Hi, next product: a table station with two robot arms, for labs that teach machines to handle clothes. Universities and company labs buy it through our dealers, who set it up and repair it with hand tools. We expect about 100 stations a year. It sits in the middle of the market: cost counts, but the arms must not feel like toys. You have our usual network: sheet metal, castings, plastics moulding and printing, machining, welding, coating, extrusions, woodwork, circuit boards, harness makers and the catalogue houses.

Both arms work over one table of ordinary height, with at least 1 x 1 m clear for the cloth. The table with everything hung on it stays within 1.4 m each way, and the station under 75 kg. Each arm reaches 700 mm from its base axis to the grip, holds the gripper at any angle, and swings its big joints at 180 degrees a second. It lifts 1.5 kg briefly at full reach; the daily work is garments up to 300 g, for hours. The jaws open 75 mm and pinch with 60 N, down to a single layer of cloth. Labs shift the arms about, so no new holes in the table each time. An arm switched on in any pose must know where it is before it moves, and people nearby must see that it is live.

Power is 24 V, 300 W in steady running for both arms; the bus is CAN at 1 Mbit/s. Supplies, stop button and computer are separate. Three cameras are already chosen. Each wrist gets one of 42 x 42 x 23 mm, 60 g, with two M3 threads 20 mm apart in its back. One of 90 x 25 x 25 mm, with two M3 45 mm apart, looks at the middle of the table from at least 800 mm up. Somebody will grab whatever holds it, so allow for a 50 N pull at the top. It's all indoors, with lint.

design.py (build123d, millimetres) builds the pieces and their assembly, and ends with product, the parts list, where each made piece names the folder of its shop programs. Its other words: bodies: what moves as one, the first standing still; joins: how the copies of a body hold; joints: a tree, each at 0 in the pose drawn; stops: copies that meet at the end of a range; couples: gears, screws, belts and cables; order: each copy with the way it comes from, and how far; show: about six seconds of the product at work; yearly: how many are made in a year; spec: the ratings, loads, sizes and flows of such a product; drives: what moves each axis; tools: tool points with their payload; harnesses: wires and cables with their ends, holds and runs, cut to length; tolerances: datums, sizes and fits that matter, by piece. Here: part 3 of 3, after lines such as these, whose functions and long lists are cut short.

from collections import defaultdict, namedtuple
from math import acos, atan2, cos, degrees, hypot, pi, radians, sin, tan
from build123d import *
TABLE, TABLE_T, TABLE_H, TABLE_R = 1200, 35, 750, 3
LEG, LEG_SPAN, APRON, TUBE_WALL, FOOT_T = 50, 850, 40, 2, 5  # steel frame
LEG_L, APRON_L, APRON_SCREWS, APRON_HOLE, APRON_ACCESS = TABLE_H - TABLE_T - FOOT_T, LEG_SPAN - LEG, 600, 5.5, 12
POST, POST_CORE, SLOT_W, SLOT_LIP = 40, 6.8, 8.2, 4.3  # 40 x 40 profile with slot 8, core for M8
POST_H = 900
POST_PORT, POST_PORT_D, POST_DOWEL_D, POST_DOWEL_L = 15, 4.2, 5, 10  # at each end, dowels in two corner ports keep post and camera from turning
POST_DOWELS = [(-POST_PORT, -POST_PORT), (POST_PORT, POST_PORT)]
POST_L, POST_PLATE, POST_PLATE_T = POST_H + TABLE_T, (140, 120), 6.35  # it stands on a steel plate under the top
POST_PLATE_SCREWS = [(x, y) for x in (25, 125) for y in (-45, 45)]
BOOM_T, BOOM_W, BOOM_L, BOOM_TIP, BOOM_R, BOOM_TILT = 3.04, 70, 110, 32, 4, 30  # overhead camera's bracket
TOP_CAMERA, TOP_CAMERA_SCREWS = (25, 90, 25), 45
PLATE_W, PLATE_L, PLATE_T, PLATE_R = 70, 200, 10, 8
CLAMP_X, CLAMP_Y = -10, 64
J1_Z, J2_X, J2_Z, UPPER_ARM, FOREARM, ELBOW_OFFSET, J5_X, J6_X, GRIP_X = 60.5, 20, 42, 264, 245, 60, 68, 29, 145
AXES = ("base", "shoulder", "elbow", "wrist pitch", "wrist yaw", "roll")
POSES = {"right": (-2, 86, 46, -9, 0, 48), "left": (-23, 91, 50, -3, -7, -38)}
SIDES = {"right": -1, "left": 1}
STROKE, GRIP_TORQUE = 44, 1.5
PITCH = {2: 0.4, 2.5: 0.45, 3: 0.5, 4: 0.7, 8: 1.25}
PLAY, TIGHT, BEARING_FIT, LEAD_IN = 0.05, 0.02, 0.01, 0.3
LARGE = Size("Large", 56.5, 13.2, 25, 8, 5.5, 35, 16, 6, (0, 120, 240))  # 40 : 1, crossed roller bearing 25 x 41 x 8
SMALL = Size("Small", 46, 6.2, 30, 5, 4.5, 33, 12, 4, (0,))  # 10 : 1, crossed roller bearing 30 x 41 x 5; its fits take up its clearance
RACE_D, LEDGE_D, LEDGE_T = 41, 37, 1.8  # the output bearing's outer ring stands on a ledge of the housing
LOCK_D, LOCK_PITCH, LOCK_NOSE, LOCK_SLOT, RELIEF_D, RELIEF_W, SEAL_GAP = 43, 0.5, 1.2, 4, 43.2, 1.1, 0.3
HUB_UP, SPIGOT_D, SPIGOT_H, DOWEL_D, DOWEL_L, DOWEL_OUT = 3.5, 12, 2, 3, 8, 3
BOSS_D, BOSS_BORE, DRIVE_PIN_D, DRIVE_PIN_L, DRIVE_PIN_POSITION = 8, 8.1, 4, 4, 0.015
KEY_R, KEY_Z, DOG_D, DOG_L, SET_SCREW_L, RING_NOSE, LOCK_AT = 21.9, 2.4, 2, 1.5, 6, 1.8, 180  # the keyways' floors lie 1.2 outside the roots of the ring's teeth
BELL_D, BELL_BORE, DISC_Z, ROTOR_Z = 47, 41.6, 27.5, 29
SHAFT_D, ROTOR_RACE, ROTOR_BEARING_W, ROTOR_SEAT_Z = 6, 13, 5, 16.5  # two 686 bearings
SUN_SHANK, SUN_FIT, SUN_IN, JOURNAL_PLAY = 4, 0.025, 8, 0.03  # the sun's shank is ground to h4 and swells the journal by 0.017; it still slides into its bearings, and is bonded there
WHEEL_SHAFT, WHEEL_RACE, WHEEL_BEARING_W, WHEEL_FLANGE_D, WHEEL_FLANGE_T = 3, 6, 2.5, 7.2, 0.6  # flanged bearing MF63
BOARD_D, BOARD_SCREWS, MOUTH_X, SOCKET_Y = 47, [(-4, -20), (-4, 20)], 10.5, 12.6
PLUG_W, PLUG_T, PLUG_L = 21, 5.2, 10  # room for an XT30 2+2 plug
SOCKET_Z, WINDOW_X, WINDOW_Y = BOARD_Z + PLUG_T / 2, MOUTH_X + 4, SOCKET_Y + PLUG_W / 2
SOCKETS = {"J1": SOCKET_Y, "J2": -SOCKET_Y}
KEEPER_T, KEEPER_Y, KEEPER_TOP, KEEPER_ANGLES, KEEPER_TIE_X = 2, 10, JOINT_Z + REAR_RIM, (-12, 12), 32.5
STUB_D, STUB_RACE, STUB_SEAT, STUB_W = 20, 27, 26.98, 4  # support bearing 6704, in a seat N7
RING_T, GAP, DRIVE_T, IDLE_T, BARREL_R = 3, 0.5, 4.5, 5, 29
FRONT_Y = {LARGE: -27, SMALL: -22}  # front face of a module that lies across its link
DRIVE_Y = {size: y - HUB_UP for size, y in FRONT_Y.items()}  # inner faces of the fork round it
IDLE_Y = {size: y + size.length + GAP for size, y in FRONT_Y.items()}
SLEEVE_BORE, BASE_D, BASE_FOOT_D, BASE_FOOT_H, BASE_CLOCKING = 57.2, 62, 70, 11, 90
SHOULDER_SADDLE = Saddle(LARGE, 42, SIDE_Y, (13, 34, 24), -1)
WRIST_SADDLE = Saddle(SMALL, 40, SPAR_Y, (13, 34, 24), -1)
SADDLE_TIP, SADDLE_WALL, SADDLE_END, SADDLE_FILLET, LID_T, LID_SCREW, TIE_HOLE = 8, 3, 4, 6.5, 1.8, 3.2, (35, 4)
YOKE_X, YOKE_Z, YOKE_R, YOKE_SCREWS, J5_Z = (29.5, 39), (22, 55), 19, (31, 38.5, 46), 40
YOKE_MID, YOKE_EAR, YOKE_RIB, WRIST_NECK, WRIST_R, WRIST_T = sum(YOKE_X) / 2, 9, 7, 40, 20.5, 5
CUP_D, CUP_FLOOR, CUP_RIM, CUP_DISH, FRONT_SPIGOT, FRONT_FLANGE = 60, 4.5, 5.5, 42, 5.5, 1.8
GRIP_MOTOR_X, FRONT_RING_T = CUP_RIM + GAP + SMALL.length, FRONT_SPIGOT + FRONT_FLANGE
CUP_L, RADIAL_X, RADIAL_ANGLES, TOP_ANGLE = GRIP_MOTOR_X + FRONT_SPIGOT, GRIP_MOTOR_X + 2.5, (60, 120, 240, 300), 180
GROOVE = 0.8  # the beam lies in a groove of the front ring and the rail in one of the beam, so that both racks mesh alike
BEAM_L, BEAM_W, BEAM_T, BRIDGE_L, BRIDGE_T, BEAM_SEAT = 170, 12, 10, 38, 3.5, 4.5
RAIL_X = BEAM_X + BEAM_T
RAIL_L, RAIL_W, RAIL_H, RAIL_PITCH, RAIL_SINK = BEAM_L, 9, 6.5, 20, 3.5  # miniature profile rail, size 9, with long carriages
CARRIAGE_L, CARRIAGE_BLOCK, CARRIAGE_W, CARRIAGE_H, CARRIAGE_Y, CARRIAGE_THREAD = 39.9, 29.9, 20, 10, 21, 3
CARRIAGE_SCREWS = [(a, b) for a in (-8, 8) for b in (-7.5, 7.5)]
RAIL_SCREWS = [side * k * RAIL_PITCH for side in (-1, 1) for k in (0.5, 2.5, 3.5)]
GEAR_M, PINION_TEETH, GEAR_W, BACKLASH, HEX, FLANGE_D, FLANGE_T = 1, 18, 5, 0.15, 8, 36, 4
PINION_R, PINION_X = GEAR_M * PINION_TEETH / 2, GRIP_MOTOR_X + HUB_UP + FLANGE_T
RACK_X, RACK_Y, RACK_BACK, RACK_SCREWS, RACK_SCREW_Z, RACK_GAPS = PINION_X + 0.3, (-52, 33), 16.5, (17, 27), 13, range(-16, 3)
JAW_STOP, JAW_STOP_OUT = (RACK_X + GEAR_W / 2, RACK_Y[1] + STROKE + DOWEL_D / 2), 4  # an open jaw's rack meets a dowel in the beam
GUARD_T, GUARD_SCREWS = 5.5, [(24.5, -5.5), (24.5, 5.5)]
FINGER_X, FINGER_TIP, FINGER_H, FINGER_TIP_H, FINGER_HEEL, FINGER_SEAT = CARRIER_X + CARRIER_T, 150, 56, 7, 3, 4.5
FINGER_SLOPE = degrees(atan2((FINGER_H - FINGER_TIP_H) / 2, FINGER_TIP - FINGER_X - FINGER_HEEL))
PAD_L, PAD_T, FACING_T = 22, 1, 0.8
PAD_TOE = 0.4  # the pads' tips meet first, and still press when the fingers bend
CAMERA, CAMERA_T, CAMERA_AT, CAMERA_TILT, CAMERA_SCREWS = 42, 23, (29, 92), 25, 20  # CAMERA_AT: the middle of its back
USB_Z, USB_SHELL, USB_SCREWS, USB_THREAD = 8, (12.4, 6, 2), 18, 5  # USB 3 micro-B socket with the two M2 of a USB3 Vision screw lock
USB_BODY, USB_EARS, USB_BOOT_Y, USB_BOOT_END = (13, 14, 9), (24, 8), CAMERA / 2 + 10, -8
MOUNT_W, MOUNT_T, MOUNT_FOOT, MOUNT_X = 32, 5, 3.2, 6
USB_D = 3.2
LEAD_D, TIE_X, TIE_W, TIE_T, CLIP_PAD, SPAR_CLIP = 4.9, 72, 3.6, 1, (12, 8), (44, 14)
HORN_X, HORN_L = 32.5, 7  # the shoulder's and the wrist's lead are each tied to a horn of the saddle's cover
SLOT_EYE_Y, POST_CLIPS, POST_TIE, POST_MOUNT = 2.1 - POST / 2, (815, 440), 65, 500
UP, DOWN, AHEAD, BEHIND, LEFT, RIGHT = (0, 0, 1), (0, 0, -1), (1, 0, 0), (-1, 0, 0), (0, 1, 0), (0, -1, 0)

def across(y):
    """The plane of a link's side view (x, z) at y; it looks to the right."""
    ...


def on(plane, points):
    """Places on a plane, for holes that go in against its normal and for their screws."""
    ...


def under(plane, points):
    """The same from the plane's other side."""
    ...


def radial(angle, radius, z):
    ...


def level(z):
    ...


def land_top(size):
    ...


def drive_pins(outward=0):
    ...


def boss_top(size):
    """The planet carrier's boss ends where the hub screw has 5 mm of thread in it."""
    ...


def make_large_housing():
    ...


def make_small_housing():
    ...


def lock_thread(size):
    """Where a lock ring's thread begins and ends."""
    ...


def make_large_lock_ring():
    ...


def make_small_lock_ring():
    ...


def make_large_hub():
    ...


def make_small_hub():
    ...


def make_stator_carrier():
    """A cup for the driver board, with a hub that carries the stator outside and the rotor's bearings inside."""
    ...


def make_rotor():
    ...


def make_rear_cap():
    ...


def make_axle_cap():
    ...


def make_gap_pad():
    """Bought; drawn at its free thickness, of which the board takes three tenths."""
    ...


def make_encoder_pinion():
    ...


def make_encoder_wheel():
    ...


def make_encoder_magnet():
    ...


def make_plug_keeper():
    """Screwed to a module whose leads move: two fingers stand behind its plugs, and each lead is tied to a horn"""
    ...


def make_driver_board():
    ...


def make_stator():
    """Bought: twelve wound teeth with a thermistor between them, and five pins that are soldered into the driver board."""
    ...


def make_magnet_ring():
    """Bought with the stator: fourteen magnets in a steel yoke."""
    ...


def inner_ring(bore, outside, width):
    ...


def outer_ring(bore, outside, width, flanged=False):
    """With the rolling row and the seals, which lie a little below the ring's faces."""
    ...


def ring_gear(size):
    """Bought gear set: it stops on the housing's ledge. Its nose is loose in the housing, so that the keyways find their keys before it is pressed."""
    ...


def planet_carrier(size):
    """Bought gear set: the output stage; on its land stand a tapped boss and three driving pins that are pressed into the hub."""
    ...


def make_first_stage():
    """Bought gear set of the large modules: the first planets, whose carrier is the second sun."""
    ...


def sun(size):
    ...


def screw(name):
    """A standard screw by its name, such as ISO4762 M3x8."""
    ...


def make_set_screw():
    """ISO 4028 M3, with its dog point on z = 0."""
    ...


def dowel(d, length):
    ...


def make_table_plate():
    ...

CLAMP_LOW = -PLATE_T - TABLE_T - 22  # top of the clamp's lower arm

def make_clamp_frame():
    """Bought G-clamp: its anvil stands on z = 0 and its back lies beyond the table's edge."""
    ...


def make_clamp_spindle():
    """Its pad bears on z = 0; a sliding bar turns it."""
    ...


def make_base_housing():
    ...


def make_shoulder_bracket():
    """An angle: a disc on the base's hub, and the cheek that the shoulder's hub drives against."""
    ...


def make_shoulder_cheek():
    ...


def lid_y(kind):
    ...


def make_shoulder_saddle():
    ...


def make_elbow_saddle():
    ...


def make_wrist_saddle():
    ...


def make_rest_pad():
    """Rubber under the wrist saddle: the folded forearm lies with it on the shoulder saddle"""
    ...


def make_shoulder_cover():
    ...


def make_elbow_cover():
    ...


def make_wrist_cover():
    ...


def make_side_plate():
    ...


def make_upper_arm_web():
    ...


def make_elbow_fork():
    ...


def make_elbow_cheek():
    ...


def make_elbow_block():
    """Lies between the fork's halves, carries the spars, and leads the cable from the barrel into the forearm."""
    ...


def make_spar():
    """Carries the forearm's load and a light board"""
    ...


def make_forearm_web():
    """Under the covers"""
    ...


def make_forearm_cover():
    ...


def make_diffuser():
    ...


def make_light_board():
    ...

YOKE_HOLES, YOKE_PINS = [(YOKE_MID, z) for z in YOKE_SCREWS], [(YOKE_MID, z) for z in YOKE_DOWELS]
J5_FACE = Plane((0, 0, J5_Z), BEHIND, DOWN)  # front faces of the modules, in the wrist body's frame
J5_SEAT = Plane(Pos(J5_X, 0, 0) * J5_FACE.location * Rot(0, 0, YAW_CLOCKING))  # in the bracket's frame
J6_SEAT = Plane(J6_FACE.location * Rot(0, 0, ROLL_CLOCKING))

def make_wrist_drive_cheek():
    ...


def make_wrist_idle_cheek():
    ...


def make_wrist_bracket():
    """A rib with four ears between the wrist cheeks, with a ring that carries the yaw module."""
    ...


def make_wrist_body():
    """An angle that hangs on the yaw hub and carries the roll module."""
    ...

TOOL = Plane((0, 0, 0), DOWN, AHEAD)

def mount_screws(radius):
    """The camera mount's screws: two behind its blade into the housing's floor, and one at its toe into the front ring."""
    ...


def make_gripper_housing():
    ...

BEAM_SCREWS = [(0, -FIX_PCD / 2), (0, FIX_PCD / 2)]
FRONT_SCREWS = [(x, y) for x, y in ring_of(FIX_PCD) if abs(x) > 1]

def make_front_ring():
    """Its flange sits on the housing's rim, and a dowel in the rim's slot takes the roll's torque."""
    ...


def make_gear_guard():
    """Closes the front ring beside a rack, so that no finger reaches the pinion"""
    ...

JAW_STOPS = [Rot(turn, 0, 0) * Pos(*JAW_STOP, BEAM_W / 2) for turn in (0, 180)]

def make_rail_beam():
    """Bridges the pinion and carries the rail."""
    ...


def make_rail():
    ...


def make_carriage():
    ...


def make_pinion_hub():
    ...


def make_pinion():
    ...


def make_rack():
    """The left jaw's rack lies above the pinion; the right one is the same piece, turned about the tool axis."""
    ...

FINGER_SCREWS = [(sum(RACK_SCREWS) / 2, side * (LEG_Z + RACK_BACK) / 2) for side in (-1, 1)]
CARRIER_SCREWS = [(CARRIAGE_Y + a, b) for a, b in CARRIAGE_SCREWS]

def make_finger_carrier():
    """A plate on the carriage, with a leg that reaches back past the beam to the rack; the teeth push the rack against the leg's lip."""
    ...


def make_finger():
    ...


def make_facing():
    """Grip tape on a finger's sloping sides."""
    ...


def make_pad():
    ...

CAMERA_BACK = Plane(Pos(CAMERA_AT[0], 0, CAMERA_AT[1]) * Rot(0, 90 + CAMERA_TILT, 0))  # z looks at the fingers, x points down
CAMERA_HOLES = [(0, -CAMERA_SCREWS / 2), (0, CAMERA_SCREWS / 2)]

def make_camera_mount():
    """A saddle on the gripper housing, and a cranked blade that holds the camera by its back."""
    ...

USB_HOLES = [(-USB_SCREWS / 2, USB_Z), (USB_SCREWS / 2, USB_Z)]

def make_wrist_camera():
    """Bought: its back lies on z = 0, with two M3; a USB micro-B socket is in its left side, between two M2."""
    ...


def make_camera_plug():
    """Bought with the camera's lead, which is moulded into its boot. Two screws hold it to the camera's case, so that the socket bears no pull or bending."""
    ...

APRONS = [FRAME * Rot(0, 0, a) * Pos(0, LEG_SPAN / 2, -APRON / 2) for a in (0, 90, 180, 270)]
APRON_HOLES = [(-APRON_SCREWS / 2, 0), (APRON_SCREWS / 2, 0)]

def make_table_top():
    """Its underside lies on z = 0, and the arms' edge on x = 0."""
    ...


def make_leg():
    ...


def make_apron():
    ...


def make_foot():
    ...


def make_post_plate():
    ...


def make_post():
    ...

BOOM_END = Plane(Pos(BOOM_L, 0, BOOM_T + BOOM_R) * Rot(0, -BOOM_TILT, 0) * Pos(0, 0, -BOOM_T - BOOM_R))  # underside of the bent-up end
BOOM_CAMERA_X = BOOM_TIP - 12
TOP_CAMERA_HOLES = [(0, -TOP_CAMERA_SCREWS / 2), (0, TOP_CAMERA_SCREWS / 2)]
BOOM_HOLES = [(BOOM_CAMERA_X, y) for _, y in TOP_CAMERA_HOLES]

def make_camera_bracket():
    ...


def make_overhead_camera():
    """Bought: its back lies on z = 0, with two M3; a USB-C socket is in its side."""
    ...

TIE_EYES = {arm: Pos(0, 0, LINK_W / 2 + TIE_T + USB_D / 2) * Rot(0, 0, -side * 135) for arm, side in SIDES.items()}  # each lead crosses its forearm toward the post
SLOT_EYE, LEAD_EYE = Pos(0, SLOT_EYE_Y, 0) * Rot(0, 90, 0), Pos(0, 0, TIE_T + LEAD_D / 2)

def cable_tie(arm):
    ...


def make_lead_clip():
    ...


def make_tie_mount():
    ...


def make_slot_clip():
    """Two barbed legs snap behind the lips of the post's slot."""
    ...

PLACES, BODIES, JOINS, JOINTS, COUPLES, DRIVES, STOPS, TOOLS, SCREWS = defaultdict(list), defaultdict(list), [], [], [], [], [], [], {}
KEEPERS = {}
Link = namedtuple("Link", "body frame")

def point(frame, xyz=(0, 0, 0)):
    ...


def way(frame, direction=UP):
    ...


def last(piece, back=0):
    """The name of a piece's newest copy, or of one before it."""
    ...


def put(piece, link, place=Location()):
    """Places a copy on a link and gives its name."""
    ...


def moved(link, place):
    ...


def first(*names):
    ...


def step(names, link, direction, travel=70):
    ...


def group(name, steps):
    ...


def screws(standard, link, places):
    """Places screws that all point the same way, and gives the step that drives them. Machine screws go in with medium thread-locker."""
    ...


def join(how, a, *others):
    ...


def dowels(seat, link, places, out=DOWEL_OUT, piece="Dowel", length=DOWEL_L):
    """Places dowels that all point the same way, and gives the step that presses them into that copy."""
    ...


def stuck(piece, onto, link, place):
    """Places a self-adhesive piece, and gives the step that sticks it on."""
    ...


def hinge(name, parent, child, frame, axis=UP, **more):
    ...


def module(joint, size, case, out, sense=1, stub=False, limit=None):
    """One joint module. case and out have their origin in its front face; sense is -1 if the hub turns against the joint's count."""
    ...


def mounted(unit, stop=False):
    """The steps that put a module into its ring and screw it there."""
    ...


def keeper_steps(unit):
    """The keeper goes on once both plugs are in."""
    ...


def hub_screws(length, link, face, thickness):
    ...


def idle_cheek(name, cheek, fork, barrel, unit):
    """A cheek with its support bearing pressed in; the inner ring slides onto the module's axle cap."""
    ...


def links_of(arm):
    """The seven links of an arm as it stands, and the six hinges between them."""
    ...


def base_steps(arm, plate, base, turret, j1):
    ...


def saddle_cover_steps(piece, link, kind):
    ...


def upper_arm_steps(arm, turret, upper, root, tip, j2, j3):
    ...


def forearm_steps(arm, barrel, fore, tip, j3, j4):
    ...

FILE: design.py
def wrist_steps(arm, barrel, yoke, wrist, j4, j5, j6):
    drive, idle = DRIVE_Y[SMALL], IDLE_Y[SMALL]
    tuck = [way(wrist.frame, move) for move in ((-4, 0, 0), (0, 0, -5), (-3, 0, 0), (0, 0, -70))]  # the roll module comes up from below, then forward
    bracket = put("Wrist bracket", yoke)
    steps = [first(bracket), dowels(bracket, yoke, on(across(drive), YOKE_PINS)), dowels(bracket, yoke, under(across(idle), YOKE_PINS)),
             *mounted(j5), step(put("Wrist body", wrist), wrist, DOWN),
             hub_screws(10, wrist, J5_FACE.offset(HUB_UP), WRIST_T), {"put": [j6.name], "path": tuck}, *mounted(j6, stop=True)[1:],
             step(put("Wrist drive cheek", yoke), yoke, RIGHT), screws("ISO10642 M3x10", yoke, on(across(drive - DRIVE_T), YOKE_HOLES))]
    return [group(f"{arm} wrist", steps), step(f"@{arm} wrist", yoke, RIGHT, 100), hub_screws(10, yoke, across(drive), DRIVE_T),
            *saddle_cover_steps("Wrist cover", barrel, WRIST_SADDLE),
            idle_cheek(f"{arm} wrist cheek", put("Wrist idle cheek", yoke), yoke, barrel, j4), step(f"@{arm} wrist cheek", yoke, LEFT),
            screws("ISO10642 M3x10", yoke, under(across(idle + IDLE_T), YOKE_HOLES))]


def jaw_steps(name, arm, hand, turn, pinion, stop):
    """One jaw: the step that slides its carriage on, its pad, and the steps that fit the rest."""
    jaw, heel = Link(name, hand.frame * Rot(turn, 0, 0)), FINGER_X + FINGER_HEEL
    carriage = put("Carriage", jaw, on(Plane.YZ.offset(RAIL_X), [(CARRIAGE_Y, 0)])[0])
    rack, finger = put("Rack", jaw), put("Finger", jaw)
    pad = put("Pad", jaw, Pos(FINGER_TIP, PAD_T, 0) * Rot(0, 0, -degrees(atan2(PAD_TOE, PAD_L))) * across(0).location)
    facings = [put("Facing", jaw, Pos(heel, 0, side * FINGER_H / 2) * Rot(0, side * FINGER_SLOPE, 0) * Pos(0, 0, min(side, 0) * FACING_T)) for side in (1, -1)]
    join("glue", finger, pad, *facings)
    JOINTS.append({"name": name, "type": "slide", "on": hand.body, "moves": name, "at": point(jaw.frame, (RAIL_X + RAIL_H / 2, CARRIAGE_Y, 0)),
                   "axis": way(jaw.frame, LEFT), "range": [0, STROKE]})
    COUPLES.append({"follows": name, "drive": f"{arm} gripper", "ratio": radians(PINION_R), "between": [rack, pinion]})
    STOPS.append({"joint": name, "at": STROKE, "between": [rack, stop]})
    aside = [group(f"{name} finger", [first(finger), step(pad, jaw, RIGHT), step(facings[0], jaw, UP), step(facings[1], jaw, DOWN)]),
             group(f"{name} carrier", [first(put("Finger carrier", jaw)), step(rack, jaw, BEHIND),
                                       screws("ISO10642 M2.5x10", jaw, under(Plane.YZ.offset(RACK_X), [(y, RACK_SCREW_Z) for y in RACK_SCREWS]))])]
    return step(carriage, jaw, LEFT), pad, [
        *aside, step(f"@{name} carrier", jaw, UP), screws("ISO10642 M3x6", jaw, on(Plane.YZ.offset(FINGER_X), CARRIER_SCREWS)),
        step(f"@{name} finger", jaw, AHEAD), screws("ISO4762 M3x8", jaw, on(Plane.YZ.offset(FINGER_X + FINGER_SEAT), FINGER_SCREWS))]

def gripper_steps(arm, hand, spindle, motor):
    axis, seat = moved(hand, TOOL.location), Plane.YZ.offset(RAIL_X)
    flange, pinion = put("Pinion hub", spindle, Pos(0, 0, HUB_UP)), put("Pinion", spindle, Pos(0, 0, HUB_UP + FLANGE_T))
    join("glue", flange, pinion)  # the hexagon carries the torque, retaining compound takes up its play, and the beam's bridge keeps it on
    ring, beam = put("Front ring", motor.face), put("Rail beam", hand)
    stops = [dowels(beam, hand, [place], JAW_STOP_OUT) for place in JAW_STOPS]
    carriages, pads, jaws = zip(*(jaw_steps(f"{arm} jaw {k + 1}", arm, hand, 180 * k, pinion, stop["put"][0]) for k, stop in enumerate(stops)))
    STOPS.extend({"joint": f"{arm} jaw {k + 1}", "at": 0, "between": [pads[k], pads[1 - k]]} for k in (0, 1))
    TOOLS.append({"on": beam, "at": point(hand.frame, (GRIP_X, 0, 0)), "payload_kg": 1.5})  # lifted within the drives' peak, for as long as the windings' thermistors allow
    gripper = [first(ring), dowels(ring, axis, [radial(0, CUP_D / 2, RADIAL_X)], 0), step(motor.name, hand, BEHIND),
               screws("ISO10642 M3x12", motor.face, on(level(FRONT_RING_T), FRONT_SCREWS)),
               step(flange, hand, AHEAD), hub_screws(8, spindle, level(HUB_UP), FLANGE_T), step(pinion, hand, AHEAD),
               group(f"{arm} beam", [first(beam), *stops]), step(f"@{arm} beam", hand, AHEAD),
               screws("ISO4762 M3x16", motor.face, on(level(FRONT_RING_T - GROOVE + BEAM_SEAT), BEAM_SCREWS)),
               step(put("Rail", hand, seat.location), hand, AHEAD),
               *(screws(f"ISO4762 M3x{length}", hand, on(seat.offset(RAIL_H - RAIL_SINK), [(y, 0) for y in RAIL_SCREWS if (abs(y) < BRIDGE_L / 2) == bridge]))
                 for length, bridge in ((6, True), (8, False))),
               *carriages, *jaws[0][:-2], *jaws[1][:-2]]
    for turn in (0, 180):
        guard = moved(motor.face, Pos(0, 0, FRONT_RING_T) * Rot(0, 0, turn))
        gripper += [step(put("Gear guard", guard), guard, AHEAD), screws("ISO10642 M2x12", guard, on(level(GUARD_T), GUARD_SCREWS))]
    gripper += jaws[0][-2:] + jaws[1][-2:]  # the fingers come last, as they stand in front of the guards' screws
    back = moved(hand, CAMERA_BACK.location)
    camera = [step(put("Camera mount", hand), hand, UP), *(screws(f"ISO7380 M2.5x{length}", axis, [place]) for length, place in zip((8, 8, 10), mount_screws(CUP_D / 2 + MOUNT_FOOT))),
              step(put("Wrist camera", back), back, UP), screws("ISO7380 M3x8", hand, under(CAMERA_BACK.offset(-MOUNT_T), CAMERA_HOLES)),
              step(put("Camera plug", back), back, LEFT, 30), screws("ISO4762 M2x12", back, under(across(CAMERA / 2 + USB_EARS[1]), USB_HOLES))]
    return [step(put("Gripper housing", axis), hand, AHEAD), hub_screws(10, axis, level(0), CUP_FLOOR), group(f"{arm} gripper", gripper), step(f"@{arm} gripper", hand, AHEAD),
            *(screws("ISO7380 M2.5x8", axis, [radial(a, CUP_D / 2, RADIAL_X)]) for a in RADIAL_ANGLES), *camera]


def arm_steps(arm):
    """One arm, built on the bench from the base out and then clamped to the table."""
    links = base, turret, upper, fore, yoke, wrist, hand = links_of(arm)
    flip, large, small = Rot(0, 180, 0), across(FRONT_Y[LARGE]).location, across(FRONT_Y[SMALL]).location
    root, elbow, tip = moved(upper, flip), moved(upper, Pos(-UPPER_ARM, 0, 0)), moved(fore, Pos(FOREARM, 0, ELBOW_OFFSET) * flip)
    face = moved(hand, TOOL.offset(GRIP_MOTOR_X).location)
    spindle = Link(f"{arm} pinion", face.frame)
    hinge(f"{arm} gripper", hand.body, spindle.body, face.frame, DOWN, range=[0, degrees(STROKE / PINION_R)])
    units = j1, j2, j3, j4, j5, j6, j7 = (
        module(f"{arm} base", LARGE, moved(base, Pos(0, 0, J1_Z - HUB_UP) * Rot(0, 0, BASE_CLOCKING)), moved(turret, Pos(0, 0, -HUB_UP))),
        module(f"{arm} shoulder", LARGE, moved(root, large), moved(turret, Pos(J2_X, 0, J2_Z) * large), stub=True),
        module(f"{arm} elbow", LARGE, moved(elbow, large), moved(fore, large), stub=True),
        module(f"{arm} wrist pitch", SMALL, moved(tip, small), moved(yoke, small), stub=True),
        module(f"{arm} wrist yaw", SMALL, moved(yoke, J5_SEAT.location), moved(wrist, J5_FACE.location), -1),
        module(f"{arm} roll", SMALL, moved(wrist, J6_SEAT.location), moved(hand, TOOL.offset(-HUB_UP).location)),
        module(f"{arm} gripper", SMALL, face, spindle, -1, limit=GRIP_TORQUE))
    plate = put("Table plate", base)
    steps = [*(s for unit in units for s in unit.steps),
             group(f"{arm} arm", [*base_steps(arm, plate, base, turret, j1), *upper_arm_steps(arm, turret, upper, root, elbow, j2, j3), *forearm_steps(arm, elbow, fore, tip, j3, j4),
                                  *wrist_steps(arm, tip, yoke, wrist, j4, j5, j6), *gripper_steps(arm, hand, spindle, j7),
                                  *(s for unit in (j1, j5, j6, j7) for s in keeper_steps(unit))]),
             step(f"@{arm} arm", base, UP)]
    for y in (-CLAMP_Y, CLAMP_Y):
        clamp = put("Clamp frame", base, Pos(CLAMP_X, y, 0)), put("Clamp spindle", base, Pos(CLAMP_X, y, -PLATE_T - TABLE_T))
        steps.append(step(clamp, base, BEHIND))
    wire_arm(arm, links, (root, elbow, tip), units)
    return steps + [wire_wrist_camera(arm, links)]


def station_steps():
    station = Link("station", Location())
    top, post = put("Table top", station, Pos(0, 0, TABLE_H - TABLE_T)), moved(station, Pos(POST / 2, 0, TABLE_H))
    corners = [Pos(TABLE / 2 + x * LEG_SPAN / 2, y * LEG_SPAN / 2, 0) for x, y in ((1, 1), (-1, 1), (-1, -1), (1, -1))]
    legs, feet = [put("Leg", station, c * Pos(0, 0, FOOT_T + LEG_L / 2)) for c in corners], [put("Foot", station, c) for c in corners]
    aprons = [put("Apron", station, place) for place in APRONS]
    for k, leg in enumerate(legs):
        join("weld", leg, aprons[k], aprons[k - 1])
        join("press", leg, feet[k])
    plate, boom = moved(station, Pos(0, 0, TABLE_H - TABLE_T - POST_PLATE_T)), moved(post, Pos(0, 0, POST_H))
    camera = moved(boom, under(BOOM_END, [(BOOM_CAMERA_X, 0)])[0])
    mast = put("Post", post, Pos(0, 0, -TABLE_T))
    pins = [dowels(mast, post, places, DOWEL_OUT, "Post dowel", POST_DOWEL_L) for places in (under(level(-TABLE_T), POST_DOWELS), on(level(POST_H), POST_DOWELS))]
    return [group("post", [first(mast), *pins]),
            group("table frame", [first(aprons[0]), step(legs[:2], station, LEFT), step(aprons[1::2], station, RIGHT), step(legs[2:], station, RIGHT),
                                  step(aprons[2], station, UP), step(feet, station, DOWN)]),
            first("@table frame"), step(top, station, UP),
            screws("TAPPING 4.8x22", station, [apron * place for apron in APRONS for place in under(level(APRON / 2 - TUBE_WALL), APRON_HOLES)]),
            step(put("Post plate", plate), station, DOWN), screws("TAPPING 4.8x25", plate, under(level(0), POST_PLATE_SCREWS)),
            step("@post", station, UP), screws("ISO4762 M8x25", plate, under(level(0), [(POST / 2, 0)])),
            stuck("Tie mount", last("Post"), post, on(Plane.YZ.offset(POST / 2), [(0, POST_MOUNT)])[0]),
            step(put("Camera bracket", boom), station, UP), screws("ISO7380 M8x20", boom, [Pos(0, 0, BOOM_T)]),
            step(put("Overhead camera", camera), camera, UP), screws("ISO4762 M3x6", boom, on(BOOM_END.offset(BOOM_T), BOOM_HOLES)), wire_post(post, camera)]


def unnested(steps):
    """Lifts each group out of the group that uses it, so that it is built before."""
    order = []
    for entry in steps:
        if "group" in entry:
            inner = unnested(entry["steps"])
            order += [s for s in inner if "group" in s]
            entry = group(entry["group"], [s for s in inner if "group" not in s])
        order.append(entry)
    return order


# ---- Wiring. Each lead carries supply and bus from one module's socket to the next one's. Its two bus wires are twisted under the braid, and listed singly

HARNESSES = []
CORES = (("+24V", "AWG20 silicone red"), ("GND", "AWG20 silicone black"), ("CANH", "AWG22 silicone blue"), ("CANL", "AWG22 silicone brown"))
CAMERA_LOOPS = {"right": [(315, -80, 145), (250, -120, 108), (180, -110, 70), (125, -62, 68)], "left": [(305, 120, 115), (240, 150, 85), (170, 125, 65), (122, 64, 72)]}


def along(link, *points):
    return [point(link.frame, p) for p in points]


def tie(copy, link, at, direction):
    return {"tie": copy, "at": point(link.frame, at), "along": way(link.frame, direction)}


def hold(piece, place, back=0):
    """The hold in the eye of a holder's newest copy, or of one before it."""
    frame = PLACES[piece][-1 - back] * place
    return {"by": last(piece, back), "at": point(frame), "along": way(frame, AHEAD)}


def outside(link, at, direction):
    """A cable's end that goes on to the supply or the computer."""
    return {"by": "open", "at": point(link.frame, at), "out": way(link.frame, direction)}


def socket(unit, ref):
    """The plug in socket J1 or J2 of a module's driver board; its pins follow CORES."""
    frame = unit.rear.frame
    return {"on": unit.board, "ref": ref, "by": "XT30 2+2", "at": point(frame, (MOUTH_X, SOCKETS[ref], SOCKET_Z)),
            "out": way(frame, AHEAD), "row": way(frame, LEFT), "keyed": "both sockets of a module are wired alike"}


def kept(unit, ref):
    """The tie on the keeper's horn behind that plug."""
    return tie(KEEPERS[unit.name], unit.rear, (KEEPER_TIE_X, SOCKETS[ref], SOCKET_Z), AHEAD) | {"after": KEEPERS[unit.name]}


def horn(piece, link, kind):
    """The tie on the horn of that saddle's cover."""
    return tie(last(piece), link, (HORN_X - LEAD_D / 2 - 0.1, lid_y(kind) + LID_T + HORN_L / 2, -SOCKET_Y), LEFT) | {"after": last(piece)}


def lead(name, start, end, route, amps, **more):
    wires = [[net, f"a.{pin}", f"b.{pin}", size, amps if pin < 3 else 0.05] for pin, (net, size) in enumerate(CORES, 1)]
    HARNESSES.append({"name": name, "ends": {"a": start, "b": end}, "runs": [{"via": ["a", *route, "b"], "cover": "braid"}], "wires": wires, **more})
    return HARNESSES[-1]


def usb_lead(name, start, end, route, holds):
    HARNESSES.append({"name": name, "ends": {"a": start, "b": end}, "holds": holds, "runs": [["a", *route, "b"]],
                      "cables": [{"kind": "black USB robot cable", "colour": "black", "d": USB_D, "from": "a", "to": "b", "amps": 0.7}]})


def wire_arm(arm, links, saddles, units):
    (base, turret, _, fore, yoke, wrist, hand), (root, elbow, tip), (j1, j2, j3, j4, j5, j6, j7) = links, saddles, units
    built, neck = f"@{arm} gripper", KEEPER_TIE_X - MOUTH_X - PLUG_L
    lead(f"{arm} supply lead", socket(j1, "J1"), outside(base, (-44, 57, -330), UP),
         [neck, "base", 76, *along(base, (-16, 44, 9), (-28, 52, 8), (-42, 56, 0)), "clamp", 304], 6, after=built,
         holds={"base": kept(j1, "J1"), "clamp": tie(last("Clamp frame"), base, (-44, 57, -28), DOWN) | {"after": last("Clamp frame")}})
    lead(f"{arm} shoulder lead", socket(j1, "J2"), socket(j2, "J2"),
         [neck, "base", 250, *along(base, (13, 44, 11), (16, 58, 26), (26, 68, 60)), *along(turret, (48, 76, 40)), *along(root, (36, 72, -36), (34, 52, -20)), "cover", 18],
         5.5, after=f"@{arm} upper arm", holds={"base": kept(j1, "J2"), "cover": horn("Shoulder cover", root, SHOULDER_SADDLE)})
    lead(f"{arm} upper arm lead", socket(j2, "J1"), socket(j3, "J2"),
         [126, *along(root, (35, 18, 9), (48, 8, 4), (77, -6, 0)), "side", 126, *along(elbow, (77, -6, 0), (48, 8, -4), (35, 18, -9))], 4, after=f"@{arm} elbow end",
         holds={"side": hold("Lead clip", LEAD_EYE, 1)})
    splice = {"by": "splice", "body": fore.body, "at": point(fore.frame, (196, 0, 58)), "along": way(fore.frame, AHEAD)}
    joined = {"after": f"@{arm} forearm"}  # this lead is laid in waves in the open box, and plugged once the forearm is on the elbow
    forearm = lead(f"{arm} forearm lead", socket(j3, "J1") | joined, socket(j4, "J1"),
                   [30, *along(elbow, (30, 20, 15)), "saddle", 291, *along(elbow, (28, -4, 24), (20, -5, 29)),
                    *along(fore, (8, 0, 36), (5, 0, 54), (20, 0, 69), (46, 0, 50), (74, 0, 75), (94, 0, 60), (114, 0, 45), (134, -3, 60), (150, -6, 74)),
                    "spar", 45, "splice", 40, *along(tip, (34, 14, 9))],
                   2.5, after=f"@{arm} wrist end", holds={"saddle": tie(last("Elbow saddle"), elbow, (31.6, TIE_HOLE[1], 23.2), RIGHT) | joined, "spar": hold("Lead clip", LEAD_EYE)})
    forearm["ends"]["splice"] = splice
    for k, side in enumerate((1, -1)):
        forearm["ends"][f"light{k}"] = {"board": last("Light board", k), "ref": "J1", "out": way(fore.frame, AHEAD), "amps": 6.5, "mm2": 0.55} | joined
        forearm["runs"].append([f"light{k}", 25, *along(fore, (190, 14 * side, ELBOW_OFFSET)), "splice"])
    for pin, colour in ((1, "red"), (2, "black")):
        wire, joint = forearm["wires"][pin - 1], f"splice.{pin}"
        forearm["wires"] += [[wire[0], joint, *wire[2:]], *([wire[0], joint, f"light{k}.{pin}", f"AWG20 PTFE {colour}", 0.03] for k in (0, 1))]
        wire[2] = joint
    lead(f"{arm} pitch lead", socket(j4, "J2"), socket(j5, "J2"),
         [18, "cover", 112, *along(tip, (25, 46, -8)), *along(yoke, (2, 51, 2), (28, 38, 18)), "cheek", 44, *along(yoke, (35, 29, 72)), "yaw", neck], 2, after=f"@{arm} wrist",
         holds={"cover": horn("Wrist cover", tip, WRIST_SADDLE), "yaw": kept(j5, "J2"),
                "cheek": tie(last("Wrist idle cheek"), yoke, (YOKE_MID, IDLE_Y[SMALL] + IDLE_T + LEAD_D / 2 + 0.1, J5_Z + 4.3), UP) | {"after": f"@{arm} wrist cheek"}})
    lead(f"{arm} yaw lead", socket(j5, "J1"), socket(j6, "J1"),
         [neck, "yaw", 185, *along(yoke, (50, 47, 75), (44, 54, 52), (36, 52, 8)), *along(wrist, (-27, 48, -32), (-16, 36, -35)), "roll", neck], 1.5, after=built,
         holds={"yaw": kept(j5, "J1"), "roll": kept(j6, "J1")})
    lead(f"{arm} roll lead", socket(j6, "J2"), socket(j7, "J1"),
         [neck, "roll", 143, *along(wrist, (-12, 11, -45), (-6, 21, -56)), *along(hand, (4, 10, -58), (14, 12.6, -46)), "gripper", neck], 1, after=built,
         holds={"roll": kept(j6, "J2"), "gripper": kept(j7, "J1")})


def wire_wrist_camera(arm, links):
    """The lead loops back to a tie round the forearm, and hangs free from there; gives the step that fits the tie."""
    base, _, _, fore, _, _, hand = links
    back = moved(hand, CAMERA_BACK.location)
    plug = {"on": last("Wrist camera"), "drawn": last("Camera plug"), "by": "micro USB", "at": point(back.frame, (0, USB_BOOT_Y, USB_BOOT_END)), "out": way(back.frame, DOWN)}
    side, piece = SIDES[arm], f"{arm.title()} cable tie"
    join("tie", put(piece, fore, Pos(TIE_X, 0, ELBOW_OFFSET)), last("Forearm cover"))
    drop = [(x, side * y, z) for x, y, z in ((10, -62, 170), (-58, -46, 10), (-62, -40, -400), (-68, 14, -490))]
    usb_lead(f"{arm} camera lead", plug, outside(base, (-75, side * 70, -260), DOWN),
             [465, *along(back, (0, 32, -28)), *along(fore, *CAMERA_LOOPS[arm], (96, side * 26, 84)), "forearm",
              1240, *along(fore, (62, -side * 30, 76), (70, -side * 50, 44)), *along(base, *drop)], {"forearm": hold(piece, TIE_EYES[arm])})
    return {"put": [last(piece)], "in_place": "tied"}


def wire_post(post, camera):
    """The overhead camera's lead lies in a slot of the post, and leaves it at a tie; gives the step that snaps its clips in."""
    plug = {"on": last("Overhead camera"), "by": "USB-C", "at": point(camera.frame, (-TOP_CAMERA[0] / 2, 24, 10)), "out": way(camera.frame, BEHIND), "row": way(camera.frame, LEFT)}
    clips = [put("Slot clip", post, Pos(0, 0, z)) for z in POST_CLIPS]
    holds = {"top": hold("Slot clip", SLOT_EYE, 1), "middle": hold("Slot clip", SLOT_EYE), "foot": tie(last("Post"), post, (-10, -POST / 2 - USB_D / 2 - 0.1, POST_TIE), DOWN)}
    top, middle = POST_CLIPS
    usb_lead("overhead camera lead", plug, outside(post, (-32, -28, -330), UP),
             [144, *along(post, (45, -28, POST_H - 28), (6, -26, top + 35)), "top", top - middle, "middle", middle - POST_TIE + 1, *along(post, (0, -24, middle - 100)), "foot",
              408, *along(post, (-18, -26, 25), (-30, -28, -10))], holds)
    JOINS.extend([clip, last("Post"), "snap"] for clip in clips)
    return step(clips, post, RIGHT, 30)


ORDER = unnested(station_steps() + arm_steps("right") + arm_steps("left"))

# ---- Pieces

AL, HARD_AL, BLACK = "aluminium 6061-T6", "aluminium 7075-T6", "black"  # anodised and dyed
MADE = [
    (AL, BLACK, "Table plate, Base housing, Large housing, Small housing, Stator carrier, Rear cap, Axle cap, Shoulder bracket, Shoulder cheek, Shoulder saddle, "
                "Elbow saddle, Wrist saddle, Side plate, Upper arm web, Elbow fork, Elbow cheek, Elbow block, Spar, Wrist drive cheek, Wrist idle cheek, Wrist bracket, "
                "Wrist body, Gripper housing, Front ring, Rail beam, Finger carrier, Forearm web"),
    (HARD_AL, BLACK, "Large hub, Small hub, Large lock ring, Small lock ring, Pinion hub, Rack"),
    (HARD_AL, "aluminium", "Rotor"),
    ("brass C360", "brass", "Encoder pinion, Encoder wheel"),
    ("steel C45", "blackened steel", "Pinion"),
    ("PA12", "black plastic", "Shoulder cover, Elbow cover, Wrist cover, Forearm cover, Finger, Gear guard, Plug keeper"),
    ("PA12", "#2b2b2e plastic", "Camera mount"),
    ("acrylic", "#9cc8ff plastic", "Diffuser"),
    ("rubber", "#b8975a rubber", "Facing"),
    ("rubber", "black rubber", "Pad, Rest pad"),
    ("FR4", "green", "Driver board"),
    ("FR4", "white", "Light board"),
    ("MDF", "white paint", "Table top"),
    ("mild steel S235", "white paint", "Leg, Apron, Post plate"),
    ("aluminium 6063-T6", "aluminium", "Post"),
    ("aluminium 5052-H32", "aluminium", "Camera bracket"),
]


def thread(d, start, end, male=False):
    return {"male": male, "d": d, "pitch": LOCK_PITCH if d == LOCK_D else PITCH[d], "from": list(start), "to": list(end)}


def bought(name, material, finish, **grams):
    """The pieces of one bought unit, each with its grams."""
    return {piece.replace("_", " "): {"bought": name, "material": material, "finish": finish, "grams": g} for piece, g in grams.items()}


MOTOR = "frameless outrunner brushless motor 41 x 10, 24 V, 2.5 A, 0.32 N m, peak 0.8 N m, with 10k thermistor"
PIECES = {
    **{name: {"folder": name.lower().replace(" ", "_"), "material": material, "finish": finish} for material, finish, names in MADE for name in names.split(", ")},
    **bought(MOTOR, "laminated silicon steel and copper", "copper", Stator=68),
    **bought(MOTOR, "steel ring with neodymium magnets", "nickel", Magnet_ring=32),
    **bought("planetary reducer gear set 40:1, two stages, ring 45, 27 N m peak", "steel", "steel", Large_ring_gear=25, Large_planet_carrier=41.5, First_stage=34, Large_sun=0.7),
    **bought("planetary reducer gear set 10:1, one stage, ring 45, 7 N m peak", "steel", "steel", Small_ring_gear=10, Small_planet_carrier=49, Small_sun=0.8),
    **bought("sealed crossed roller bearing 25 x 41 x 8, 3.83 kN, 63 N m", "bearing steel", "ground steel", Large_bearing_outer_ring=35, Large_bearing_inner_ring=14),
    **bought("slim crossed roller bearing 30 x 41 x 5, 1.97 kN, 34 N m", "bearing steel", "ground steel", Small_bearing_outer_ring=14, Small_bearing_inner_ring=7),
    **bought("thin section ball bearing 6704-2RS, 20 x 27 x 4", "bearing steel", "ground steel", Support_bearing_outer_ring=3.7, Support_bearing_inner_ring=2.2),
    **bought("BEARING 686", "bearing steel", "ground steel", Rotor_bearing_outer_ring=1.8, Rotor_bearing_inner_ring=0.9),
    **bought("flanged ball bearing MF63-ZZ, 3 x 6 x 2.5", "bearing steel", "ground steel", Encoder_bearing_outer_ring=0.25, Encoder_bearing_inner_ring=0.1),
    **bought("disc magnet 4 x 1.5, N35SH, magnetised across", "neodymium", "nickel", Encoder_magnet=0.14),
    **bought("thermal gap pad 14 x 1, 6 W/(m K), 35 Shore 00, self-adhesive", "silicone", "grey rubber", Gap_pad=0.5),
    **bought("profile rail and carriage miniature 9, long, 170 long, 2.55 kN, 18.6 N m", "bearing steel", "ground steel", Rail=65, Carriage=26),
    **bought("G-clamp 60 mm", "forged steel", "black paint", Clamp_frame=150, Clamp_spindle=55),
    **bought("stereo depth camera 42 x 42 x 23, USB 5 V 1.6 W", "aluminium", "aluminium", Wrist_camera=60),
    **bought("angled screw-lock USB 3 micro-B plug", "PVC", "black plastic", Camera_plug=4),
    **bought("stereo depth camera 90 x 25 x 25, USB 5 V 3.5 W", "aluminium", "aluminium", Overhead_camera=72),
    **bought("plastic glide for square tube 50 x 50 x 2", "LDPE", "black plastic", Foot=17),
    **bought("cable tie 3.6 x 200 with a swivel clip for 3.2 mm cable", "PA6", "black plastic", Right_cable_tie=1, Left_cable_tie=1),
    **bought("self-adhesive cable tie mount 25 x 25", "PA6", "white plastic", Tie_mount=1.5),
    **bought("self-adhesive cable clip 12 x 8 for 5 mm cable", "PA6", "black plastic", Lead_clip=0.3),
    **bought("cable clip for profile slot 8", "PA6", "black plastic", Slot_clip=0.4),
    "Dowel": {"bought": "ISO2338 3x8", "finish": "blackened steel"},
    "Post dowel": {"bought": "ISO2338 5x10", "finish": "blackened steel"},
    **bought("dog point set screw ISO 4028 M3 x 6", "steel", "blackened steel", Set_screw_M3x6=0.22),
    **SCREWS,
}
PIECES["Set screw M3x6"]["threads"] = [thread(3, (0, 0, SET_SCREW_L), (0, 0, DOG_L), True)]
PIECES["Right cable tie"]["flexible"] = PIECES["Left cable tie"]["flexible"] = True
for size in (LARGE, SMALL):
    PIECES[f"{size.name} planet carrier"]["threads"] = [thread(4, (0, 0, boss_top(size)), (0, 0, boss_top(size) - 6.1))]
    PIECES[f"{size.name} housing"]["threads"] = [thread(LOCK_D, (0, 0, 0), (0, 0, LOCK_NOSE - size.depth))]
    PIECES[f"{size.name} lock ring"]["threads"] = [thread(LOCK_D, *((0, 0, z) for z in lock_thread(size)), True)]
PIECES["Carriage"]["threads"] = [thread(3, (x, y, CARRIAGE_H), (x, y, CARRIAGE_H - CARRIAGE_THREAD)) for x, y in CARRIAGE_SCREWS]
PIECES["Wrist camera"]["threads"] = [thread(3, (x, y, 0), (x, y, 5)) for x, y in CAMERA_HOLES]
PIECES["Wrist camera"]["threads"] += [thread(2, (x, CAMERA / 2, z), (x, CAMERA / 2 - USB_THREAD, z)) for x, z in USB_HOLES]
PIECES["Overhead camera"]["threads"] = [thread(3, (x, y, 0), (x, y, 4)) for x, y in TOP_CAMERA_HOLES]
PIECES["Clamp frame"]["threads"] = [thread(8, (0, 0, CLAMP_LOW + 1), (0, 0, CLAMP_LOW - 15))]
PIECES["Clamp spindle"]["threads"] = [thread(8, (0, 0, -5), (0, 0, -70), True)]

TOLERANCES = {"Rotor": {"features": [{"at": [0, 0, ROTOR_Z - SUN_IN / 2], "d": SUN_SHANK, "size": "H6"}]}}
for size in (LARGE, SMALL):  # the flanks of the three pin seats centre the planet carrier
    TOLERANCES[f"{size.name} hub"] = {"features": [
        {"at": [round(x, 3), round(y, 3), land_top(size) + DRIVE_PIN_L / 2], "d": DRIVE_PIN_D - TIGHT, "size": "H7", "position": DRIVE_PIN_POSITION} for x, y in drive_pins()]}


def pose(seconds, right, left, opening):
    move = {f"{arm} {axis}": angle - drawn for arm, angles in (("right", right), ("left", left)) for axis, angle, drawn in zip(AXES, angles, POSES[arm])}
    return {"move": move | {f"{arm} gripper": round(degrees(opening / 2 / PINION_R)) for arm in POSES}, "seconds": seconds}


SHOW = [
    {"light": True, "seconds": 0.2},
    pose(1.1, (12, 97, 71, -29, 15, 0), (-12, 97, 71, -29, -15, 0), 84),
    pose(0.8, (14, 109, 61, -12, 0, 0), (-14, 109, 61, -12, 0, 0), 84),
    pose(0.5, (14, 109, 61, -12, 0, 0), (-14, 109, 61, -12, 0, 0), 0),
    pose(1.2, (17, 79, 67, -38, -10, -30), (-17, 79, 67, -38, 10, 30), 0),
    pose(1.1, (36, 72, 34, -32, -20, -60), (-36, 72, 34, -32, 20, 60), 0),
    pose(0.8, (24, 50, 46, -35, -10, 60), (-24, 50, 46, -35, 10, -60), 70),
    pose(0.9, POSES["right"], POSES["left"], 0),
]


def copies(name, piece):
    return [place * piece for place in PLACES[name]]


if __name__ == "__main__":
    assembly = Compound(children=[
        *copies("Table plate", make_table_plate()),  # Table plate
        *copies("Base housing", make_base_housing()),  # Base housing
        *copies("Large housing", make_large_housing()),  # Large housing
        *copies("Small housing", make_small_housing()),  # Small housing
        *copies("Stator carrier", make_stator_carrier()),  # Stator carrier
        *copies("Rear cap", make_rear_cap()),  # Rear cap
        *copies("Axle cap", make_axle_cap()),  # Axle cap
        *copies("Shoulder bracket", make_shoulder_bracket()),  # Shoulder bracket
        *copies("Shoulder cheek", make_shoulder_cheek()),  # Shoulder cheek
        *copies("Shoulder saddle", make_shoulder_saddle()),  # Shoulder saddle
        *copies("Elbow saddle", make_elbow_saddle()),  # Elbow saddle
        *copies("Wrist saddle", make_wrist_saddle()),  # Wrist saddle
        *copies("Side plate", make_side_plate()),  # Side plate
        *copies("Upper arm web", make_upper_arm_web()),  # Upper arm web
        *copies("Elbow fork", make_elbow_fork()),  # Elbow fork
        *copies("Elbow cheek", make_elbow_cheek()),  # Elbow cheek
        *copies("Elbow block", make_elbow_block()),  # Elbow block
        *copies("Spar", make_spar()),  # Spar
        *copies("Forearm web", make_forearm_web()),  # Forearm web
        *copies("Wrist drive cheek", make_wrist_drive_cheek()),  # Wrist drive cheek
        *copies("Wrist idle cheek", make_wrist_idle_cheek()),  # Wrist idle cheek
        *copies("Wrist bracket", make_wrist_bracket()),  # Wrist bracket
        *copies("Wrist body", make_wrist_body()),  # Wrist body
        *copies("Gripper housing", make_gripper_housing()),  # Gripper housing
        *copies("Front ring", make_front_ring()),  # Front ring
        *copies("Rail beam", make_rail_beam()),  # Rail beam
        *copies("Finger carrier", make_finger_carrier()),  # Finger carrier
        *copies("Large hub", make_large_hub()),  # Large hub
        *copies("Small hub", make_small_hub()),  # Small hub
        *copies("Large lock ring", make_large_lock_ring()),  # Large lock ring
        *copies("Small lock ring", make_small_lock_ring()),  # Small lock ring
        *copies("Pinion hub", make_pinion_hub()),  # Pinion hub
        *copies("Rack", make_rack()),  # Rack
        *copies("Rotor", make_rotor()),  # Rotor
        *copies("Encoder pinion", make_encoder_pinion()),  # Encoder pinion
        *copies("Encoder wheel", make_encoder_wheel()),  # Encoder wheel
        *copies("Pinion", make_pinion()),  # Pinion
        *copies("Shoulder cover", make_shoulder_cover()),  # Shoulder cover
        *copies("Elbow cover", make_elbow_cover()),  # Elbow cover
        *copies("Wrist cover", make_wrist_cover()),  # Wrist cover
        *copies("Forearm cover", make_forearm_cover()),  # Forearm cover
        *copies("Finger", make_finger()),  # Finger
        *copies("Gear guard", make_gear_guard()),  # Gear guard
        *copies("Plug keeper", make_plug_keeper()),  # Plug keeper
        *copies("Camera mount", make_camera_mount()),  # Camera mount
        *copies("Diffuser", make_diffuser()),  # Diffuser
        *copies("Facing", make_facing()),  # Facing
        *copies("Pad", make_pad()),  # Pad
        *copies("Rest pad", make_rest_pad()),  # Rest pad
        *copies("Driver board", make_driver_board()),  # Driver board
        *copies("Light board", make_light_board()),  # Light board
        *copies("Table top", make_table_top()),  # Table top
        *copies("Leg", make_leg()),  # Leg
        *copies("Apron", make_apron()),  # Apron
        *copies("Post plate", make_post_plate()),  # Post plate
        *copies("Post", make_post()),  # Post
        *copies("Camera bracket", make_camera_bracket()),  # Camera bracket
        *copies("Stator", make_stator()),  # Stator
        *copies("Magnet ring", make_magnet_ring()),  # Magnet ring

        *copies("Large ring gear", ring_gear(LARGE)),  # Large ring gear
        *copies("Large planet carrier", planet_carrier(LARGE)),  # Large planet carrier
        *copies("First stage", make_first_stage()),  # First stage
        *copies("Large sun", sun(LARGE)),  # Large sun
        *copies("Small ring gear", ring_gear(SMALL)),  # Small ring gear
        *copies("Small planet carrier", planet_carrier(SMALL)),  # Small planet carrier
        *copies("Small sun", sun(SMALL)),  # Small sun
        *copies("Large bearing outer ring", outer_ring(LARGE.bore, RACE_D, LARGE.width)),  # Large bearing outer ring
        *copies("Large bearing inner ring", inner_ring(LARGE.bore, RACE_D, LARGE.width)),  # Large bearing inner ring
        *copies("Small bearing outer ring", outer_ring(SMALL.bore, RACE_D, SMALL.width)),  # Small bearing outer ring
        *copies("Small bearing inner ring", inner_ring(SMALL.bore, RACE_D, SMALL.width)),  # Small bearing inner ring
        *copies("Support bearing outer ring", outer_ring(STUB_D, STUB_RACE, STUB_W)),  # Support bearing outer ring
        *copies("Support bearing inner ring", inner_ring(STUB_D, STUB_RACE, STUB_W)),  # Support bearing inner ring
        *copies("Rotor bearing outer ring", outer_ring(SHAFT_D, ROTOR_RACE, ROTOR_BEARING_W)),  # Rotor bearing outer ring
        *copies("Rotor bearing inner ring", inner_ring(SHAFT_D, ROTOR_RACE, ROTOR_BEARING_W)),  # Rotor bearing inner ring
        *copies("Encoder bearing outer ring", outer_ring(WHEEL_SHAFT, WHEEL_RACE, WHEEL_BEARING_W, flanged=True)),  # Encoder bearing outer ring
        *copies("Encoder bearing inner ring", inner_ring(WHEEL_SHAFT, WHEEL_RACE, WHEEL_BEARING_W)),  # Encoder bearing inner ring
        *copies("Encoder magnet", make_encoder_magnet()),  # Encoder magnet
        *copies("Gap pad", make_gap_pad()),  # Gap pad
        *copies("Rail", make_rail()),  # Rail
        *copies("Carriage", make_carriage()),  # Carriage
        *copies("Clamp frame", make_clamp_frame()),  # Clamp frame
        *copies("Clamp spindle", make_clamp_spindle()),  # Clamp spindle
        *copies("Wrist camera", make_wrist_camera()),  # Wrist camera
        *copies("Camera plug", make_camera_plug()),  # Camera plug
        *copies("Overhead camera", make_overhead_camera()),  # Overhead camera
        *copies("Foot", make_foot()),  # Foot
        *copies("Right cable tie", cable_tie("right")),  # Right cable tie
        *copies("Left cable tie", cable_tie("left")),  # Left cable tie
        *copies("Tie mount", make_tie_mount()),  # Tie mount
        *copies("Lead clip", make_lead_clip()),  # Lead clip
        *copies("Slot clip", make_slot_clip()),  # Slot clip
        *copies("Dowel", dowel(DOWEL_D, DOWEL_L)),  # Dowel
        *copies("Post dowel", dowel(POST_DOWEL_D, POST_DOWEL_L)),  # Post dowel
        *copies("Set screw M3x6", make_set_screw()),  # Set screw M3x6
        *copies("Tapping screw 4.8x22", screw("TAPPING 4.8x22")),  # Tapping screw 4.8x22
        *copies("Tapping screw 4.8x25", screw("TAPPING 4.8x25")),  # Tapping screw 4.8x25
        *copies("Cap screw M8x25", screw("ISO4762 M8x25")),  # Cap screw M8x25
        *copies("Button screw M8x20", screw("ISO7380 M8x20")),  # Button screw M8x20
        *copies("Cap screw M3x6", screw("ISO4762 M3x6")),  # Cap screw M3x6
        *copies("Countersunk screw M4x16", screw("ISO10642 M4x16")),  # Countersunk screw M4x16
        *copies("Cap screw M2x5", screw("ISO4762 M2x5")),  # Cap screw M2x5
        *copies("Countersunk screw M2x16", screw("ISO10642 M2x16")),  # Countersunk screw M2x16
        *copies("Countersunk screw M4x12", screw("ISO10642 M4x12")),  # Countersunk screw M4x12
        *copies("Countersunk screw M3x8", screw("ISO10642 M3x8")),  # Countersunk screw M3x8
        *copies("Countersunk screw M3x16", screw("ISO10642 M3x16")),  # Countersunk screw M3x16
        *copies("Countersunk screw M3x12", screw("ISO10642 M3x12")),  # Countersunk screw M3x12
        *copies("Countersunk screw M2x6", screw("ISO10642 M2x6")),  # Countersunk screw M2x6
        *copies("Countersunk screw M3x10", screw("ISO10642 M3x10")),  # Countersunk screw M3x10
        *copies("Button screw M3x12", screw("ISO7380 M3x12")),  # Button screw M3x12
        *copies("Button screw M3x8", screw("ISO7380 M3x8")),  # Button screw M3x8
        *copies("Cap screw M2x4", screw("ISO4762 M2x4")),  # Cap screw M2x4
        *copies("Countersunk screw M2x12", screw("ISO10642 M2x12")),  # Countersunk screw M2x12
        *copies("Cap screw M2x12", screw("ISO4762 M2x12")),  # Cap screw M2x12
        *copies("Cap screw M4x25", screw("ISO4762 M4x25")),  # Cap screw M4x25
        *copies("Button screw M2.5x10", screw("ISO7380 M2.5x10")),  # Button screw M2.5x10
        *copies("Countersunk screw M2.5x10", screw("ISO10642 M2.5x10")),  # Countersunk screw M2.5x10
        *copies("Countersunk screw M3x6", screw("ISO10642 M3x6")),  # Countersunk screw M3x6
        *copies("Cap screw M3x8", screw("ISO4762 M3x8")),  # Cap screw M3x8
        *copies("Cap screw M3x16", screw("ISO4762 M3x16")),  # Cap screw M3x16
        *copies("Button screw M2.5x8", screw("ISO7380 M2.5x8")),  # Button screw M2.5x8
    ])

product = {
    "name": "Two-arm table manipulator station",
    "yearly": 100,
    "pieces": PIECES,
    "bodies": dict(BODIES),
    "joins": JOINS,
    "joints": JOINTS,
    "couples": COUPLES,
    "stops": STOPS,
    "drives": DRIVES,
    "tools": TOOLS,
    "tolerances": TOLERANCES,
    # Supply: each arm takes 24 V, up to 6 A steadily and 15 A for a moment, from its own 350 W unit through a 6.3 A slow fuse, with a clamp for braking energy.
    # Stop: one button lets both arms sink damped, then opens both supplies. These, the button, bus adapters and computer stand apart and are left out
    # Rails: 24 V runs through all seven driver boards; each makes its own 3.3 V (0.2 A). The cameras take 5 V (0.7 A at most) from the computer's USB.
    # Motors: each stator's pins are soldered into its own driver board (bridge of 8 A peak for 7.5 A), which also carries both encoder chips. No brakes, no fans.
    # Heat: at 7.5 A the bridge loses 5.9 W at most, which go through vias and the gap pad into the cap at 13.5 K/W: 140 C over a cap at 60, of the 150 it bears.
    # Each driver watches its winding's thermistor, the 24 V and its bridge's fault line; from 100 C it warns, and lowers the current until the arm sinks damped.
    # Bus: CAN at 1 Mbit/s in the same XT30 2+2 leads: supply > base > shoulder > elbow > wrist pitch > wrist yaw > roll > gripper.
    # A solder jumper on the gripper's board ends the bus with 120 ohm; all seven boards are listed alike
    # Lights: both light boards of a forearm (24 V, 30 mA and a fuse each) are spliced into the lead from the elbow to the wrist pitch module,
    # with that lead's own wire size and 6.5 A plugs, so that the arm's fuse guards the branch too.
    "harnesses": HARNESSES,
    "order": ORDER,
    "show": SHOW,
    "spec": {"grams": 65000, "volts": 24, "watts": 300},
}
